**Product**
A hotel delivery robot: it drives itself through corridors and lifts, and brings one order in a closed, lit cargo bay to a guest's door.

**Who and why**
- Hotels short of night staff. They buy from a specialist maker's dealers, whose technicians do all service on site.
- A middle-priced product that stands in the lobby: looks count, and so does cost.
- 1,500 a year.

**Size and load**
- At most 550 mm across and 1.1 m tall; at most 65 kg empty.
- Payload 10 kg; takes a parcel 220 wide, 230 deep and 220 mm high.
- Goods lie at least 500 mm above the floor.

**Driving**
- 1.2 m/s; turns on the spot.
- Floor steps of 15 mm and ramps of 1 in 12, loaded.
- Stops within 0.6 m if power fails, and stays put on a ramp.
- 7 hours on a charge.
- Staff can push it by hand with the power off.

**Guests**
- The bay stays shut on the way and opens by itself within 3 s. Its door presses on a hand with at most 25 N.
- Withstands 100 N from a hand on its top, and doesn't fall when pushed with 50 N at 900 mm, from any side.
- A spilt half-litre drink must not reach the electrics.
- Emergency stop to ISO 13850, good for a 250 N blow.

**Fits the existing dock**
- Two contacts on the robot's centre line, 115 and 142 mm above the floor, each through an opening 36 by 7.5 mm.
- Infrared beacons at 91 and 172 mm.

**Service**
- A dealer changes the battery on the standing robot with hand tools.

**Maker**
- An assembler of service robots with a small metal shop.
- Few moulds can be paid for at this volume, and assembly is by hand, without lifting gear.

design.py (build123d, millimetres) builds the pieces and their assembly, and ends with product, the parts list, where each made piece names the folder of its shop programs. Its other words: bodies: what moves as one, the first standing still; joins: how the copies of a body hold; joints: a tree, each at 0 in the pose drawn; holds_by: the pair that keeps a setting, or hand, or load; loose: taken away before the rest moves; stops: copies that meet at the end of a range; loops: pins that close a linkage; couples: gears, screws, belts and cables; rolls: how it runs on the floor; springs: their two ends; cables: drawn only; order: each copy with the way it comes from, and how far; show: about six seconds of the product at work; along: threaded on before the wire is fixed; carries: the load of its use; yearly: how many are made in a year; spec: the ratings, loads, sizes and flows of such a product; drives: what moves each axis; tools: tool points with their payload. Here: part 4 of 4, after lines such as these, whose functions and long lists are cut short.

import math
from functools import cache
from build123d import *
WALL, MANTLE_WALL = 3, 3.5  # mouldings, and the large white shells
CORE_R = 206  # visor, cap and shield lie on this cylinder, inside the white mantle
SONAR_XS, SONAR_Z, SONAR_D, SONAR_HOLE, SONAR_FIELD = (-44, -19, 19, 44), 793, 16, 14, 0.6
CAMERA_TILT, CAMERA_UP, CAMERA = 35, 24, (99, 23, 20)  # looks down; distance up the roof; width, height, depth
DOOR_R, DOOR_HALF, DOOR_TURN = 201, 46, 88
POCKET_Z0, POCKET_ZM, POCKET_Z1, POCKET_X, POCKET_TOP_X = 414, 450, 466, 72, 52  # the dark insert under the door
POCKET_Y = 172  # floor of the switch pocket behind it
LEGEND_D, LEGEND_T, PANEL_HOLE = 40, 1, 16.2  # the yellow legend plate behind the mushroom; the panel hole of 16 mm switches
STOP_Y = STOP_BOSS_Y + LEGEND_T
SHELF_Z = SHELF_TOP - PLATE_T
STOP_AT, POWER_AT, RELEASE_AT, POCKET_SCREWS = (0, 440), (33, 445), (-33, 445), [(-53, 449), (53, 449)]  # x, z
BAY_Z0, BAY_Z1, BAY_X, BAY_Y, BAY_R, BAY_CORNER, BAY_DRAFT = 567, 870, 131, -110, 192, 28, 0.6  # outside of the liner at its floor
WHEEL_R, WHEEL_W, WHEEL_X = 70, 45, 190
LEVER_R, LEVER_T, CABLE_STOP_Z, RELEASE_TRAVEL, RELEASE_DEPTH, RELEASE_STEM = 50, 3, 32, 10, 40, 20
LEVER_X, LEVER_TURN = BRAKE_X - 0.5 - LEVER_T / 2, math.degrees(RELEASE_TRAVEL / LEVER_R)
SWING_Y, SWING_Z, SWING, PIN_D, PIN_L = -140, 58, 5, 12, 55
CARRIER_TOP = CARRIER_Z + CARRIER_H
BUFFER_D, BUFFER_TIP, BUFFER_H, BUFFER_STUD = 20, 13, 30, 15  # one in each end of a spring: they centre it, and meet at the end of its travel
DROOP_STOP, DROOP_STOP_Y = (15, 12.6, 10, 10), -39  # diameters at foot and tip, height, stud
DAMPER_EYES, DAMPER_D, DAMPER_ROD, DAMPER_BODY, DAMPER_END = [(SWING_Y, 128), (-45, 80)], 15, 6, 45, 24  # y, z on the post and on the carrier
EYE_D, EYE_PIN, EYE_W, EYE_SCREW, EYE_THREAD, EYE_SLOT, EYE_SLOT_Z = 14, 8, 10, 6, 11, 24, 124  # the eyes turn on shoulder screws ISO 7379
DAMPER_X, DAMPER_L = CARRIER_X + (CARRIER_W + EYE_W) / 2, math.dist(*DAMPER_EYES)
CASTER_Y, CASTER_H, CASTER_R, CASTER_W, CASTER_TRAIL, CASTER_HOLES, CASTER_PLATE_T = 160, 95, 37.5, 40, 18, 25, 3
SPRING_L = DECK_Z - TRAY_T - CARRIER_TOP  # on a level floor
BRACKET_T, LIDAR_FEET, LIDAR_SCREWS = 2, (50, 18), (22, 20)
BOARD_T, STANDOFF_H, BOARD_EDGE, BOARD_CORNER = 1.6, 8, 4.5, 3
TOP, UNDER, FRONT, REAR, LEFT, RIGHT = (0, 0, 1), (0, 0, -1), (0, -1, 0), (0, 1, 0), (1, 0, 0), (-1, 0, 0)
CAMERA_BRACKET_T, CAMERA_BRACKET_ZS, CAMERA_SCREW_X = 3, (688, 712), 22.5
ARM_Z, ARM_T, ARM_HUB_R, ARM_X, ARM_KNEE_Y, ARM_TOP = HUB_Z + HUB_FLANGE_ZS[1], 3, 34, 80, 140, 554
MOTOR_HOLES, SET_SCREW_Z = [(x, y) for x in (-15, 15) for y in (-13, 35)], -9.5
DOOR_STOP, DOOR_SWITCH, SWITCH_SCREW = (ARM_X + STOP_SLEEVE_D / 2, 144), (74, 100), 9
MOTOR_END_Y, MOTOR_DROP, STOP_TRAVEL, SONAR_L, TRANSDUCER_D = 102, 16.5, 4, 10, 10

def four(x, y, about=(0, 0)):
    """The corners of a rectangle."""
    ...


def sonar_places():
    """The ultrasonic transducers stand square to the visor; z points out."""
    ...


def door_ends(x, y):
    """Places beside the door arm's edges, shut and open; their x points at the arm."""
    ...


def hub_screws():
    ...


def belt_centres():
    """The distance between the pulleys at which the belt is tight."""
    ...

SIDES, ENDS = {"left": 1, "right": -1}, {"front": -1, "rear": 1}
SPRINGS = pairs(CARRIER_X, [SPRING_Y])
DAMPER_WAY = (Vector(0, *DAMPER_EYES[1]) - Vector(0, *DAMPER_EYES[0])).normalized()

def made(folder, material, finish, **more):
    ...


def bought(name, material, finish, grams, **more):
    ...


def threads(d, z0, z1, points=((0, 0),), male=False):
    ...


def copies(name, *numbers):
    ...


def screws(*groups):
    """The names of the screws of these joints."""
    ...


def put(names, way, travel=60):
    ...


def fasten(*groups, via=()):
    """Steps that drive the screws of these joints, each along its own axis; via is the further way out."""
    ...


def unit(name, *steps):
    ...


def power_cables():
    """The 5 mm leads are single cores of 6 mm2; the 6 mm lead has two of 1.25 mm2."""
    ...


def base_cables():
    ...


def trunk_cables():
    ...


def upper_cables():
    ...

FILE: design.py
# Supply rails:
#   24 V battery, 30 Ah, with its own 60 A fuse -> plug -> fuse block: 40 A -> contactor -> wheel driver -> both hub motors (7.5 A each, 22 A peak for
#     two seconds; phases and encoder in one cable). Plus and minus are 6 mm2 each, good for 50 A.
#   24 V logic, 4 A: fuse block, 10 A -> power board (5 A fuse, power button) -> navigation computer, the wheel driver's logic and the 12 V converter.
#   Behind the stop button's first NC contact, 24 V: the contactor's coil (0.13 A), the precharge of the driver's bus, and both brakes (0.2 A each).
#   Behind its second, 12 V: the wheel driver's hard-wired enable, which 2.2 k pull down, and, through a blocking diode, a soft start and the trunk,
#     the door motor's bridge (0.64 A).
#   12 V, 3 A, from the power board: lidar, fan, screen computer, and by the trunk the door board, bay lamp, light band and sonar controller.
#   5 V: on the power board for its controller and the four skirt sensors; on the door board for its controller, the door's encoder and limit
#     switches; by USB for camera, inertial unit, radios, microphones and screen.
#   Charge, 6 A: the two contacts -> fuse and diode on the power board -> fuse block -> battery, whose BMS breaks off the charge on the computer's word.
# Signals: computer to wheel driver and to the battery's BMS (charge, current, temperature) by CAN; to lidar and screen computer by Ethernet; to power
#   board, door board and sonar controller by RS485. The power board's controller reads the stop loop, the dock's voltage, the driver's bus, the
#   contactor's mirror contact, the brake release's contact and the skirt sensors. It closes the contactor and lifts the brakes only while the computer
#   asks for it and the release knob is in, so that a released stop button starts nothing.
#   the release knob lifts both by cables, and a quarter turn locks it.
CABLES = power_cables() + base_cables() + trunk_cables() + upper_cables()

ALL_FOUR = (1, 2, 3, 4)


def caster(k):
    return [f"Caster plate-{k}", f"Caster fork-{k}", *copies("Caster wheel", 2 * k - 1, 2 * k)]


def caster_unit(end, k, sensor):
    return unit(f"{end} caster", {"put": [f"Caster bridge-{3 - k}"]}, put(sensor, UNDER), *fasten(f"{end} sensor"), put(caster(k), UNDER, 110), *fasten(f"{end} caster"))


def carrier_unit(side, k):
    return [unit(f"{side} carrier", {"put": [f"Wheel carrier-{k}"]}, put(f"Bush-{2 * k - 1}", LEFT), put(f"Bush-{2 * k}", RIGHT), put(f"Buffer-{k}", TOP)),
            put(f"@{side} carrier", UNDER)]


def hub_motor(k):
    return [f"{name}-{k}" for name in ("Hub motor stator", "Brake lever", "Brake cable stop", "Hub motor rotor", "Tyre")]


def wheel_steps(side, k):
    way = (SIDES[side], 0, 0)
    return [unit(f"{side} post", {"put": [f"Pivot post-{k}"]}, put(f"Pivot pin-{k}", (-way[0], 0, 0)),
                 put([f"Damper tube-{k}", f"Damper rod-{k}"], (-way[0], 0, 0)), *fasten(f"{side} damper tube")),
            put(f"@{side} post", way), *fasten(f"{side} damper rod"), put(hub_motor(k), way), put(f"Shaft clamp-{k}", UNDER, 80), *fasten(f"{side} clamp")]


ORDER = [
    # Running gear: a bar through the bushes lines up the carriers while the tie bar is screwed on
    unit("swing arm", {"put": ["Tie bar-1"]}, *carrier_unit("left", 1), *carrier_unit("right", 2), *fasten("tie bar"),
         *wheel_steps("left", 1), *wheel_steps("right", 2)),
    caster_unit("front", 1, "Docking sensor-1"), caster_unit("rear", 2, "Rear sensor-1"),
    {"put": ["Floor plate-1"]}, put("@front caster", FRONT, 160), put("@rear caster", REAR, 160), *fasten("bridge"),
    put("Ballast-1", TOP), *fasten("ballast"),
    put(copies("Droop stop", 1, 2), TOP), put("@swing arm", TOP, 170), *fasten("pivot posts"),
    put(copies("Deck spacer", 1, 2), TOP, 120), *fasten("deck spacers"), put(copies("Suspension spring", 1, 2), TOP, 80),
    # Deck: with the swing arm hanging on its stops, the deck's own weight closes the springs' last 2 mm
    unit("scanner", {"put": ["Scanner bracket-1"]}, put(["Lidar base-1", "Lidar head-1"], TOP), *fasten("scanner")),
    unit("contacts", {"put": ["Contact block-1"]}, put(copies("Charging contact", 1, 2), REAR), *fasten("contacts")),
    unit("tray", {"put": ["Battery tray-1"]}, put(copies("Clinch nut", 1, 2), FRONT, 250)),
    unit("deck", {"put": ["Deck-1"]}, put(copies("Grommet", *ALL_FOUR), TOP), put(copies("Battery pad", 2, 3), UNDER), put("@tray", UNDER), *fasten("tray"),
         put(copies("Buffer", 3, 4), UNDER, 90), put(copies("Lock nut", 1, 2), TOP),
         put("@contacts", UNDER), *fasten("contact block"), put(["Docking sensor-2", "Rear sensor-2"], TOP), *fasten("upper sensors"),
         put(copies("Standoff", *ALL_FOUR, 5, 6), TOP), put("Power board-1", TOP), put("Inertial unit-1", TOP), *fasten("power board", "inertial unit"),
         put(["Navigation computer-1", "Wheel driver-1", "Contactor-1", "Main fuse-1"], TOP), *fasten("deck units")),
    put("@deck", TOP, 100), *fasten("deck"), put("@scanner", TOP, 100), *fasten("scanner bracket"),

    # Cover plate: the deck is cabled before it goes on, and the trunk is plugged through its hatch
    unit("cover", {"put": ["Cover plate-1"]}, put("LED strip-1", UNDER), put("Hatch rim-1", TOP),
         put("Light band-1", TOP), *fasten("band"), put("Fan-1", TOP), *fasten("fan"),
         put(copies("Lower post", *ALL_FOUR), TOP), *fasten("post feet"), put(copies("Slot nut", 1, 2), TOP, 220),
         put(copies("Cover spacer", *ALL_FOUR), UNDER), *fasten("cover"), put("Shoulder-1", TOP, 260), *fasten("shoulder")),
    put("@cover", TOP, 160), put(screws("cover spacers"), UNDER, 140),
    # Shelf with the door drive
    unit("shelf", {"put": ["Shelf-1"]}, put(copies("Grommet", 5, 6, 7), TOP),
         put("Shell hanger-1", UNDER), *fasten("hanger"),
         put(copies("Standoff", 7, 8, 9, 10), TOP), put("Door board-1", TOP), *fasten("door board"),
         put(["Door motor-1", "Door motor shaft-1"], UNDER), *fasten("door motor"), put("Motor pulley-1", TOP), put("Set screw-1", FRONT, 10),
         put("Axle shim-1", TOP), put(["Door axle-1", *copies("Bay spacer", 1, 2, 3), *copies("Stop post", 1, 2)], TOP), *fasten("shelf"),
         put(copies("Stop sleeve", 1, 2), TOP, 80)),
    put("@shelf", TOP, 100), put(copies("Seam rail", 1, 2), TOP), *fasten("post heads", "rails"),
    unit("gutter", {"put": ["Gutter-1"]}, put("Drain tube-1", UNDER)), put("@gutter", TOP, 460),
    unit("leaf", {"put": ["Door arm-1"]}, put("Door leaf-1", REAR), *fasten("leaf")),
    unit("door", {"put": ["Door hub-1"]}, put(["Bearing inner ring-2", "Bearing outer ring-2"], UNDER), put(["Bearing sleeve-1", "Bearing spacer-1"], UNDER),
         put(["Bearing inner ring-1", "Bearing outer ring-1"], UNDER), put("Door pulley-1", UNDER), put("@leaf", TOP), *fasten("hub", via=[[0, 0, 30], [0, -120, 0]])),
    {"put": ["Door belt-1"], "in_place": "threaded"},  # it lies slack until the door is on, and is then tightened by sliding the motor
    put("@door", TOP, 300), put("Circlip-1", TOP),
    *[put(f"Limit switch-{k + 1}", -p.x_axis.direction, 12) for k, p in enumerate(door_ends(*DOOR_SWITCH))], *fasten("switches", via=[[0, 0, 40], [0, -20, 0], [0, 0, 350]]),
    # Bay
    put("Bay plate-1", FRONT, 330), *fasten("bay plate"), put("Bay liner-1", FRONT, 420),
    {"put": copies("Sealing washer", *ALL_FOUR), "path": [[0, 0, 22], [0, -15, 0], [0, 0, 320]]}, *fasten("liner", via=[[0, -15, 0], [0, 0, 320]]), put("Bay mat-1", TOP, 200),
    unit("roof", {"put": ["Bay roof-1"]}, put("Bay lamp-1", UNDER)), {"put": ["@roof"], "path": [[0, 0, 6.5], [0, -330, 0]]},
    # Masts and the door's upper pivot, which centres the leaf under the cap
    *[unit(f"mast {k}", {"put": [f"Upper post-{k}"]}, put(f"Slot nut-{2 * k + 2}", UNDER, 240), put(f"Slot nut-{2 * k + 1}", UNDER, 240)) for k in (1, 2)],
    put("@mast 1", TOP, 420), put("@mast 2", TOP, 420), *fasten("mast feet"),
    unit("pivot", {"put": ["Pivot plate-1"]}, put("Door pivot-1", UNDER), put("Pivot washer-1", TOP), *fasten("pivot")),
    put("@pivot", TOP), *fasten("mast heads"),
    # Head: for service it lifts off whole, after two screws that are reached through the open door
    unit("cap", {"put": ["Top cap-1"]}, put(["Touchscreen-1", "Microphone array-1", *copies("Speaker", 1, 2)], UNDER, 200)),
    unit("head", {"put": ["Head plate-1"]}, put(copies("Clinch nut", 3, 4), TOP),
         put("Screen bracket-1", TOP), put(["Screen computer-1", "Network radio-1", "Lift radio-1"], TOP), *fasten("screen computer", "radios"),
         put("@cap", TOP, 200), *fasten("cap")),
    put("@head", TOP, 200), *fasten("head", via=[[0, -160, 0]]),
    unit("camera", {"put": ["Camera bracket-1"]}, put(["Depth camera-1", "Sonar controller-1"], FRONT), *fasten("camera", "sonar controller")),
    unit("face", {"put": ["Visor-1"]}, *[put([f"Ultrasonic sensor-{k}", f"Sensor sleeve-{k}"], p.z_axis.direction) for k, p in enumerate(sonar_places(), 1)],
         put("@camera", REAR, 120), *fasten("visor")),
    put("@face", FRONT, 160), *fasten("face"),
    # Shells
    unit("rear panel", {"put": ["Door surround-1"]}, put(["Rear shell-1", "Left side cover-1", "Right side cover-1"], REAR, 260),
         put("Power button-1", REAR), put("Panel nut-2", FRONT), put(["Brake release body-1", "Brake release knob-1"], REAR, 80), put("Panel nut-3", FRONT),
         put("Legend plate-1", REAR), put(["Emergency stop body-1", "Emergency stop head-1"], REAR, 80), put("Panel nut-1", FRONT)),
    put("@rear panel", REAR, 260), *fasten("pocket", "rear seams"),
    {"put": ["Front shell-1"], "path": [[0, 0, 48], [0, -260, 0]]}, *fasten("slot", "front seams"),
    put("Side strip-1", (1, 0, 0)), put("Side strip-2", (-1, 0, 0)), put("Switch cover-1", REAR),
    # Battery and skirt: the pack slides in from the rear, and is changed on the standing robot with only the rear skirt half and the strap off
    unit("strap", {"put": ["Battery strap-1"]}, put("Battery pad-1", FRONT)),
    put("Battery-1", REAR, 330), put("@strap", REAR, 80), *fasten("battery"), put("Battery plug-1", REAR, 12),
    unit("rear skirt", {"put": ["Skirt half-2"]}, put(copies("Slot blank", 1, 2), REAR)),
    put("Skirt half-1", FRONT, 260), put("@rear skirt", REAR, 260), *fasten("skirt"),  # a turn of a hex key under the rim frees a half
]

STEEL, ALLOY, SHEET_ALLOY = "mild steel S235", "aluminium 6061-T6", "aluminium 5052-H32"
WHITE, BLACK, CHASSIS = "#f2f2f0 paint", "#0c0c0e paint", "dark grey paint"
HUB_MOTOR = "brushless hub servo motor 24 V 150 W, 8.5 N m, 140 mm tyre, with magnetic encoder, two sealed bearings and spring-applied brake 4 N m with hand release, IP65"
CASTER = "twin-wheel swivel castor 75 mm, plate 63 x 63, ball race, 60 kg"
DAMPER = "double-acting oil damper 6/15 with bushed 8 mm eyes, stroke 20, length 116, 200 N at 0.1 m/s, 800 N at most"
BRAKE_RELEASE = "twist-lock pull control for a 16 mm hole, 10 mm travel, with two Bowden cables and an NC contact"
DOOR_MOTOR = "self-locking worm gear motor 12 V 30 rpm, 1.8 N m at 1.2 A, 0.2 A idle, holds 6 N m, 58 x 40, shaft 8 mm, with Hall encoder and suppression capacitors"
LIDAR = "2D lidar 270 degrees, 12 V 4 W, Ethernet, 60 x 60 x 86"
TRANSDUCER = f"ultrasonic transducer {TRANSDUCER_D} mm, 40 kHz, with a push-in silicone sleeve for a {SONAR_HOLE} mm hole"
STOP_BUTTON = "emergency stop button 16 mm, 30 mm head, twist release, 2 NC, round contact block"

product = {
    "name": "Hotel delivery robot",
    "yearly": 1500,
    "pieces": {
        "Skirt half": made("skirt_half", "ABS", WHITE),
        "Slot blank": made("slot_blank", "ABS", "grey plastic"),
        "Light band": made("light_band", "PC", "#dde1e8 plastic"),
        "Shoulder": made("shoulder", "ABS", WHITE),
        "Front shell": made("front_shell", "ABS", WHITE),
        "Rear shell": made("rear_shell", "ABS", WHITE),
        "Door surround": made("door_surround", "ABS", BLACK),
        "Left side cover": made("left_wing", "ABS", WHITE),
        "Right side cover": made("right_wing", "ABS", WHITE),
        "Side strip": made("side_strip", "acrylic", "black plastic"),
        "Visor": made("visor", "PC-ABS", BLACK),
        "Top cap": made("top_cap", "PC-ABS", BLACK),
        "Door leaf": made("door_leaf", "PC", "#101216 plastic"),
        "Switch cover": made("stop_cover", "TPE", "black rubber"),
        "Bay liner": made("bay_liner", "ABS", "white plastic"),
        "Bay roof": made("bay_roof", "ABS", "white plastic"),
        "Bay mat": made("bay_mat", "rubber EPDM", "black rubber"),
        "Gutter": made("gutter", "TPE", "black rubber"),
        "Floor plate": made("floor_plate", STEEL, CHASSIS),
        "Deck": made("deck", STEEL, CHASSIS),
        "Cover plate": made("cover_plate", STEEL, CHASSIS),
        "Shelf": made("shelf", STEEL, CHASSIS),
        "Bay plate": made("bay_plate", STEEL, "zinc steel"),
        "Head plate": made("head_plate", STEEL, BLACK),
        "Pivot plate": made("pivot_plate", STEEL, "zinc steel"),
        "Caster bridge": made("caster_bridge", STEEL, CHASSIS),
        "Battery tray": made("battery_tray", STEEL, "zinc steel"),
        "Battery strap": made("battery_strap", STEEL, "zinc steel"),
        "Battery pad": made("battery_pad", "foam", "black rubber"),
        "Shaft clamp": made("shaft_clamp", "steel C45", "zinc steel"),
        "Scanner bracket": made("scanner_bracket", STEEL, "zinc steel"),
        "Shell hanger": made("shell_hanger", STEEL, "zinc steel"),
        "Seam rail": made("seam_rail", STEEL, "zinc steel"),
        "Screen bracket": made("screen_bracket", STEEL, "zinc steel"),
        "Camera bracket": made("camera_bracket", SHEET_ALLOY, "aluminium"),
        "Door arm": made("door_arm", SHEET_ALLOY, "aluminium"),
        "Charging contact": made("charging_contact", "phosphor bronze", "nickel", flexible=True),
        "Contact block": made("contact_block", "acetal (POM)", "black plastic"),
        "Wheel carrier": made("wheel_carrier", ALLOY, "aluminium"),
        "Tie bar": made("tie_bar", ALLOY, "aluminium"),
        "Suspension spring": made("suspension_spring", "spring steel", "zinc steel"),
        "Pivot post": made("pivot_post", ALLOY, "aluminium"),
        "Deck spacer": made("deck_spacer", ALLOY, "aluminium"),
        "Ballast": made("ballast", STEEL, CHASSIS),
        "Cover spacer": made("cover_spacer", ALLOY, "aluminium"),
        "Bay spacer": made("bay_spacer", ALLOY, "aluminium"),
        "Stop post": made("bay_spacer", ALLOY, "aluminium"),
        "Lower post": made("lower_post", "aluminium 6063-T6", "aluminium"),
        "Upper post": made("upper_post", "aluminium 6063-T6", "aluminium"),
        "Door axle": made("door_axle", "stainless steel 303", "stainless steel"),
        "Axle shim": made("axle_shim", STEEL, "zinc steel"),
        "Door pivot": made("door_pivot", "acetal (POM)", "white plastic"),
        "Door hub": made("door_hub", ALLOY, "aluminium"),
        "Bearing sleeve": made("bearing_sleeve", ALLOY, "aluminium"),
        "Bearing spacer": made("bearing_spacer", ALLOY, "aluminium"),
        "Power board": made("power_board", "FR4", "green plastic"),
        "Door board": made("door_board", "FR4", "green plastic"),
        "Hub motor stator": bought(HUB_MOTOR, "steel", "steel", 1750),  # 350 g of it are the brake
        "Brake lever": bought(HUB_MOTOR, "steel", "zinc steel", 22),
        "Brake cable stop": bought(HUB_MOTOR, "steel", "zinc steel", 17),
        "Hub motor rotor": bought(HUB_MOTOR, "aluminium", "black paint", 1200),
        "Tyre": bought(HUB_MOTOR, "polyurethane", "black rubber", 280),
        "Caster plate": bought(CASTER, "steel", "zinc steel", 130),
        "Caster fork": bought(CASTER, "steel", "zinc steel", 145),
        "Caster wheel": bought(CASTER, "polyurethane", "grey plastic", 73),
        "Bush": bought("flanged plain bush 12 x 14 x 12, flange 20, plastic", "filled pa6 with solid lubricant", "dark grey plastic", 0.95),
        "Pivot pin": {"bought": "ISO2338 12x55"},
        "Damper tube": bought(DAMPER, "steel", "black paint", 42),
        "Damper rod": bought(DAMPER, "steel", "chrome", 20),
        "Buffer": bought("conical rubber buffer 20 x 30, one M6 x 15 stud", "rubber", "black rubber", 16, threads=threads(6, 0, -BUFFER_STUD, male=True)),
        "Droop stop": bought("rubber foot with stud 15 x 10, M4 x 10, 9 kg", "rubber", "black rubber", 3.9, threads=threads(4, 0, -DROOP_STOP[3], male=True)),
        "Hatch rim": bought("self-adhesive closed-cell EPDM sponge strip 8 x 8, 630 long", "foam", "black rubber", 6),
        "Drain tube": bought("rigid PVC tube 10 x 8, 452 long", "PVC", "grey plastic", 18),
        "Stop sleeve": bought("rubber sleeve 13 x 20, 40 long", "rubber", "black rubber", 9),
        "Grommet": bought("rubber grommet for a 25 mm hole, 25 x 19, 4 mm panel", "rubber", "black rubber", 3, flexible=True),
        "Battery": bought("lithium-ion battery pack 24 V 30 Ah with protection board (BMS), thermistor, gauge on CAN, 60 A fuse and socket", "plastic", "blue plastic", 6000),
        "Battery plug": bought("keyed push-fit battery plug 60 A, two poles and signal pins, side exit", "plastic", "black plastic", 20),
        "Docking sensor": bought("infrared docking receiver 5 V, in a screw-on case", "plastic", "dark grey plastic", 7),
        "Rear sensor": bought("infrared time-of-flight range sensor 5 V, pulse output, in a screw-on case", "plastic", "dark grey plastic", 7),
        "Lidar base": bought(LIDAR, "aluminium", "#1f5fa8 paint", 190, threads=threads(3, 0, 6, four(*LIDAR_SCREWS))),
        "Lidar head": bought(LIDAR, "plastic", "#07141c plastic", 60),
        "Navigation computer": bought("fanless industrial computer 24 V 20 W with CAN, RS485, Ethernet and USB", "aluminium", "aluminium", 1100),
        "Wheel driver": bought("two-channel servo driver 24 V, 15 A and 30 A peak a channel, CAN, with braking resistor, logic supply and enable input", "aluminium", "black paint", 430),
        "Contactor": bought("DC contactor 50 A, coil 24 V 3 W, with mirror contact", "plastic", "black plastic", 180),
        "Main fuse": bought("covered fuse block with 40 A and 10 A blade fuses and minus bar", "plastic", "red plastic", 80),
        "Inertial unit": bought("inertial measurement unit, USB 5 V", "aluminium", "#b03020 paint", 25),
        "Standoff": bought("male-female hexagon standoff M3 x 8 + 6, 5.5 across flats, brass", "brass", "brass", 1.78,
                           threads=threads(3, -0.75, -6, male=True) + threads(3, STANDOFF_H, STANDOFF_H - 6)),
        "LED strip": bought("self-adhesive addressable RGB LED strip 12 V 6 W, 4 mm", "plastic", "white plastic", 35),
        "Fan": bought("axial fan 60 x 60 x 15, 12 V 1.5 W", "plastic", "black plastic", 35),
        "Slot nut": bought("T-slot nut with spring ball for profile 20, slot 6, M5, steel", "steel", "zinc steel", 3.7, threads=threads(5, -0.8, -5.2)),
        "Bearing inner ring": {"bought": "BEARING 6002"},
        "Bearing outer ring": {"bought": "BEARING 6002"},
        "Circlip": bought("shaft circlip DIN 471 15 x 1, groove 14.3 x 1.1", "spring steel", "blackened steel", 0.8, flexible=True),
        "Door pulley": bought("timing pulley HTD 3M, 96 teeth, 9 mm belt, plate type, bore 40, four M4", "aluminium", "aluminium", 160,
                              threads=threads(4, 6, -6, hub_screws())),
        "Motor pulley": bought("timing pulley HTD 3M, 24 teeth, 9 mm belt, bore 8, one set screw", "aluminium", "aluminium", 15,
                               threads=[{"male": False, "d": 3, "pitch": 0.5, "from": [0, -4, SET_SCREW_Z], "to": [0, -9, SET_SCREW_Z]}]),
        "Door belt": bought("timing belt HTD 3M, 3 mm pitch, 9 wide, endless, 384 long, 128 teeth", "rubber", "black rubber", 9, flexible=True),
        "Door motor": bought(DOOR_MOTOR, "zinc alloy", "zinc alloy", 400, threads=threads(4, 0, -6, MOTOR_HOLES)),
        "Door motor shaft": bought(DOOR_MOTOR, "steel", "steel", 18),
        "Limit switch": bought("optical fork sensor 5 V, 8 mm gap, on a foot", "plastic", "black plastic", 6),
        "Bay lamp": bought("self-adhesive LED light bar 12 V 2 W", "plastic", "white plastic", 20),
        "Screen computer": bought("Android screen computer 12 V 5 W with audio amplifier", "aluminium", "aluminium", 160),
        "Touchscreen": bought("7 inch touchscreen module 5 V 3 W with adhesive foam gasket", "plastic", "#16324a plastic", 220),
        "Network radio": bought("4G and Wi-Fi radio module with antenna, USB 5 V 2 W", "plastic", "grey plastic", 25),
        "Lift radio": bought("433 MHz lift radio module with antenna, USB 5 V 0.5 W", "plastic", "grey plastic", 20),
        "Speaker": bought("small loudspeaker 40 x 5.5, 8 ohm, 1 W, with adhesive gasket", "steel", "black plastic", 12),
        "Microphone array": bought("seven-microphone array, USB 5 V, with adhesive gasket", "plastic", "black plastic", 15),
        "Depth camera": bought("depth camera 99 x 23 x 20, USB 5 V 2 W", "aluminium", "#15171a plastic", 72,
                               threads=threads(3, -CAMERA[2], 5 - CAMERA[2], [(-CAMERA_SCREW_X, 0), (CAMERA_SCREW_X, 0)])),
        "Sonar controller": bought("four-channel ultrasonic ranging controller 12 V 0.5 W, RS485", "plastic", "black plastic", 45),
        "Ultrasonic sensor": bought(TRANSDUCER, "plastic", "#23252b plastic", 4),
        "Sensor sleeve": bought(TRANSDUCER, "silicone", "#c8c8d0 plastic", 1.5),
        "Emergency stop body": bought(STOP_BUTTON, "pa6", "yellow plastic", 10, threads=threads(16, -0.5, -10, male=True)),
        "Emergency stop head": bought(STOP_BUTTON, "pa6", "red plastic", 6),
        "Legend plate": bought(f"yellow emergency stop legend plate {LEGEND_D} x {LEGEND_T}, for a 16 mm button", "plastic", "yellow plastic", 1.3),
        "Power button": bought("latching power push button 16 mm, flush, 24 V 5 A", "stainless steel", "stainless steel", 14, threads=threads(16, -0.5, -10, male=True)),
        "Brake release body": bought(BRAKE_RELEASE, "brass", "nickel", 40, threads=threads(16, -0.5, -10, male=True)),
        "Brake release knob": bought(BRAKE_RELEASE, "steel", "black plastic", 16),
        "Sealing washer": bought("sealing washer M4 x 10, stainless with a bonded EPDM face", "stainless steel", "stainless steel", 0.6),
        "Pivot washer": bought("thick washer DIN 7349 M5, 5.3 x 15 x 2", "steel", "zinc steel", 2.4),
        "Panel nut": bought("panel nut M16 x 1, 19 across flats", "brass", "nickel", 3, threads=threads(16, 0, 3)),
        "Set screw": {"bought": "ISO4026 M3x4"},
        "Shoulder screw": bought("shoulder screw 8 x 10, M6, ISO 7379, 12.9", "alloy steel 12.9", "blackened steel", 11.3,
                                 threads=threads(EYE_SCREW, -2.5, -EYE_THREAD, male=True)),
        "Cap screw M6x35": {"bought": "ISO4762 M6x35"},
        "Cap screw M6x16": {"bought": "ISO4762 M6x16"},
        "Cap screw M5x16": {"bought": "ISO4762 M5x16"},
        "Lock nut": {"bought": "ISO7040 M6"},
        "Clinch nut": {"bought": "CLINCH M4"},
        "Nylon patch screw M5x10": {"bought": "ISO7380 M5x10"},
        "Nylon patch screw M5x8": {"bought": "ISO7380 M5x8"},
        "Nylon patch screw M4x10": {"bought": "ISO7380 M4x10"},
        "Nylon patch screw M4x8": {"bought": "ISO7380 M4x8"},
        "Button screw M4x20": {"bought": "ISO7380 M4x20"},
        "Button screw M3x16": {"bought": "ISO7380 M3x16"},
        "Button screw M3x8": {"bought": "ISO7380 M3x8"},
        "Button screw M3x6": {"bought": "ISO7380 M3x6"},
        "Countersunk screw M3x8": {"bought": "ISO10642 M3x8"},
        "Tapping screw": {"bought": "TAPPING 3.5x13"},
    },
    "bodies": {
        "frame": ["Floor plate-1"],
        "swing arm": ["Tie bar-1", *[f"{name}-{k}" for name in ("Wheel carrier", "Shaft clamp", "Hub motor stator", "Brake cable stop", "Buffer") for k in (1, 2)],
                      *copies("Bush", *ALL_FOUR), *screws("left clamp", "right clamp", "tie bar", "left damper rod", "right damper rod")],
        **{f"{side} {name.lower()}": [f"{name}-{k}"] for k, side in enumerate(SIDES, 1) for name in ("Damper tube", "Damper rod", "Brake lever")},
        **{f"{side} wheel": [f"Hub motor rotor-{k}", f"Tyre-{k}"] for k, side in enumerate(SIDES, 1)},
        **{f"{end} caster fork": [f"Caster fork-{k}"] for k, end in enumerate(ENDS, 1)},
        **{f"{end} caster wheel": copies("Caster wheel", 2 * k - 1, 2 * k) for k, end in enumerate(ENDS, 1)},
        "door": ["Door leaf-1", "Door arm-1", "Door hub-1", "Door pulley-1", "Bearing sleeve-1", *copies("Bearing outer ring", 1, 2), *screws("hub", "leaf")],
        "door motor": ["Door motor shaft-1", "Motor pulley-1", "Set screw-1"],
        "stop button": ["Emergency stop head-1"],
        "brake release": ["Brake release knob-1"],
        "switch cover": ["Switch cover-1"],
    },
    "joins": [
        *[[f"Bush-{k}", f"Wheel carrier-{(k + 1) // 2}", "press"] for k in ALL_FOUR],
        *[[f"Pivot pin-{k}", f"Pivot post-{k}", "press"] for k in (1, 2)],
        *[[f"Bearing outer ring-{k}", "Door hub-1", "press"] for k in (1, 2)],
        *[[f"Clinch nut-{k}", "Battery tray-1" if k < 3 else "Head plate-1", "press"] for k in ALL_FOUR],
        *[[f"Stop sleeve-{k}", f"Stop post-{k}", "press"] for k in (1, 2)],  # rubber, stretched on by hand
        *[[name, "Door surround-1", "glue"] for name in ("Rear shell-1", "Left side cover-1", "Right side cover-1")],
        *[[f"Sensor sleeve-{k}", "Visor-1", "press"] for k in ALL_FOUR],  # a soft neck, squeezed in the hole, with a barb behind it
        ["Battery plug-1", "Battery-1", "press"],  # pushed in by hand, and gripped by its contact springs
        ["Drain tube-1", "Gutter-1", "press"],  # the soft socket is stretched over it
        ["Gutter-1", "Shelf-1", "glue"],
        ["Hatch rim-1", "Cover plate-1", "glue"],
        *[[f"Slot blank-{k}", "Skirt half-2", "glue"] for k in (1, 2)],
        *[[f"Side strip-{k}", "Front shell-1", "glue"] for k in (1, 2)],  # peelable tape, on both sides of the seam
        *[[name, "Top cap-1", "glue"] for name in ("Touchscreen-1", "Speaker-1", "Speaker-2", "Microphone array-1")],  # by their own adhesive gaskets
        ["LED strip-1", "Cover plate-1", "glue"],
        ["Battery pad-1", "Battery strap-1", "glue"],
        *[[f"Battery pad-{k}", "Deck-1", "glue"] for k in (2, 3)],
        ["Bay roof-1", "Bay liner-1", "glue"],
        ["Bay lamp-1", "Bay roof-1", "glue"],
        ["Bay mat-1", "Bay liner-1", "rests"],
    ],
    "joints": [
        {"name": "suspension", "type": "hinge", "on": "frame", "moves": "swing arm", "at": [0, SWING_Y, SWING_Z], "axis": LEFT,
         "range": [-SWING, SWING], "holds_by": "load"},  # the floor sets it, against the springs
        *[{"name": f"{side} damper eye", "type": "hinge", "on": "frame", "moves": f"{side} damper tube", "at": [s * DAMPER_X, *DAMPER_EYES[0]],
           "axis": LEFT} for side, s in SIDES.items()],
        *[{"name": f"{side} damper", "type": "slide", "on": f"{side} damper tube", "moves": f"{side} damper rod", "at": [s * DAMPER_X, *DAMPER_EYES[1]],
           "axis": list(DAMPER_WAY), "range": [-10, 10]} for side, s in SIDES.items()],
        *[{"name": f"{side} brake lever", "type": "hinge", "on": "swing arm", "moves": f"{side} brake lever", "at": [s * LEVER_X, 0, WHEEL_R],
           "axis": LEFT, "range": [0, LEVER_TURN]} for side, s in SIDES.items()],
        *[{"name": f"{side} wheel", "type": "hinge", "on": "swing arm", "moves": f"{side} wheel", "at": [s * WHEEL_X, 0, WHEEL_R],
           "axis": [1, 0, 0]} for side, s in SIDES.items()],
        *[{"name": f"{end} caster swivel", "type": "hinge", "on": "frame", "moves": f"{end} caster fork",
           "at": [0, s * CASTER_Y, CASTER_H], "axis": TOP} for end, s in ENDS.items()],
        *[{"name": f"{end} caster wheel", "type": "hinge", "on": f"{end} caster fork", "moves": f"{end} caster wheel",
           "at": [0, s * CASTER_Y - CASTER_TRAIL, CASTER_R], "axis": [1, 0, 0]} for end, s in ENDS.items()],  # the twin wheels turn as one
        {"name": "door", "type": "hinge", "on": "frame", "moves": "door", "at": [0, 0, ARM_Z], "axis": UNDER, "range": [0, DOOR_TURN]},
        {"name": "door motor", "type": "hinge", "on": "frame", "moves": "door motor", "at": [-belt_centres(), 0, SHELF_Z], "axis": UNDER},
        {"name": "stop button", "type": "slide", "on": "frame", "moves": "stop button", "at": [STOP_AT[0], STOP_Y, STOP_AT[1]], "axis": FRONT,
         "range": [0, STOP_TRAVEL], "holds_by": ["Emergency stop body-1", "Emergency stop head-1"]},
        {"name": "brake release", "type": "slide", "on": "frame", "moves": "brake release", "at": [RELEASE_AT[0], POCKET_Y, RELEASE_AT[1]], "axis": REAR,
         "range": [0, RELEASE_TRAVEL], "holds_by": ["Brake release body-1", "Brake release knob-1"]},
        {"name": "switch cover", "type": "slide", "on": "frame", "moves": "switch cover", "at": [0, CORE_R, POCKET_ZM], "axis": REAR,
         "range": [0, 50], "loose": True},
    ],
    "stops": [
        {"joint": "suspension", "at": -SWING, "between": ["Wheel carrier-1", "Droop stop-1"]},
        {"joint": "suspension", "at": SWING, "between": ["Buffer-1", "Buffer-3"]},
        {"joint": "door", "at": 0, "between": ["Door arm-1", "Stop sleeve-1"]},
        {"joint": "door", "at": DOOR_TURN, "between": ["Door arm-1", "Stop sleeve-2"]},
    ],
    "loops": [{"between": [f"{side} damper rod", "swing arm"], "at": [s * DAMPER_X, *DAMPER_EYES[1]], "axis": LEFT} for side, s in SIDES.items()],
    "couples": [{"follows": "door motor", "drive": "door", "between": ["Motor pulley-1", "Door pulley-1"], "belt": "Door belt-1"},
                *[{"follows": f"{side} brake lever", "drive": "brake release", "ratio": LEVER_TURN / RELEASE_TRAVEL, "cable": True} for side in SIDES]],
    "springs": [{"copy": f"Suspension spring-{k}", "from": ["swing arm", [x, y, CARRIER_TOP]], "to": ["frame", [x, y, CARRIER_TOP + SPRING_L]]}
                for k, (x, y) in enumerate(SPRINGS, 1)],
    "rolls": {"along": FRONT, "wheels": [["left wheel", "Tyre-1"], ["right wheel", "Tyre-2"],
                                         *[[f"{end} caster wheel", *copies("Caster wheel", 2 * k - 1, 2 * k)] for k, end in enumerate(ENDS, 1)]]},
    "drives": [
        *[{"joint": f"{side} wheel", "by": [f"Hub motor stator-{k}", f"Hub motor rotor-{k}"], "rated": 8.5, "peak": 25.5, "speed": 982, "brake": True}  # 1.2 m/s
          for k, side in enumerate(SIDES, 1)],
        # The bridge limits the motor to 0.64 A: 1.8 N m x (0.64 - 0.2) / (1.2 - 0.2) x 4 = 3.2 N m, 16 N at the leaf. When the encoder stalls, it reverses.
        # The worm locks the shut door: a palm's 60 N put 3 N m on it.
        {"joint": "door", "by": ["Door motor-1", "Door motor shaft-1"], "rated": 2, "peak": 3.2, "speed": 36},
    ],
    "tools": [{"on": "Bay liner-1", "at": [0, 30, BAY_Z0 + WALL], "payload_kg": 10}],
    "carries": [{"on": ["Bay mat-1"], "newtons": 100}],
    "cables": CABLES,
    "order": ORDER,
    "show": [{"move": {"roll": -400}, "seconds": 1.5}, {"move": {"door": DOOR_TURN}, "seconds": 2.5}, {"light": True, "seconds": 0.5},
             {"move": {"door": 0}, "seconds": 2.5}, {"move": {"roll": 0}, "seconds": 1.5}],
    "spec": {"size": [500, 500, 980], "grams": 62000, "volts": 24, "watts": 90, "run_hours": 7,
             "loads": [{"on": "Top cap-1", "newtons": 100, "way": UNDER, "at": [8, 100, 902.7]}]},  # a guest's hand on the top
}
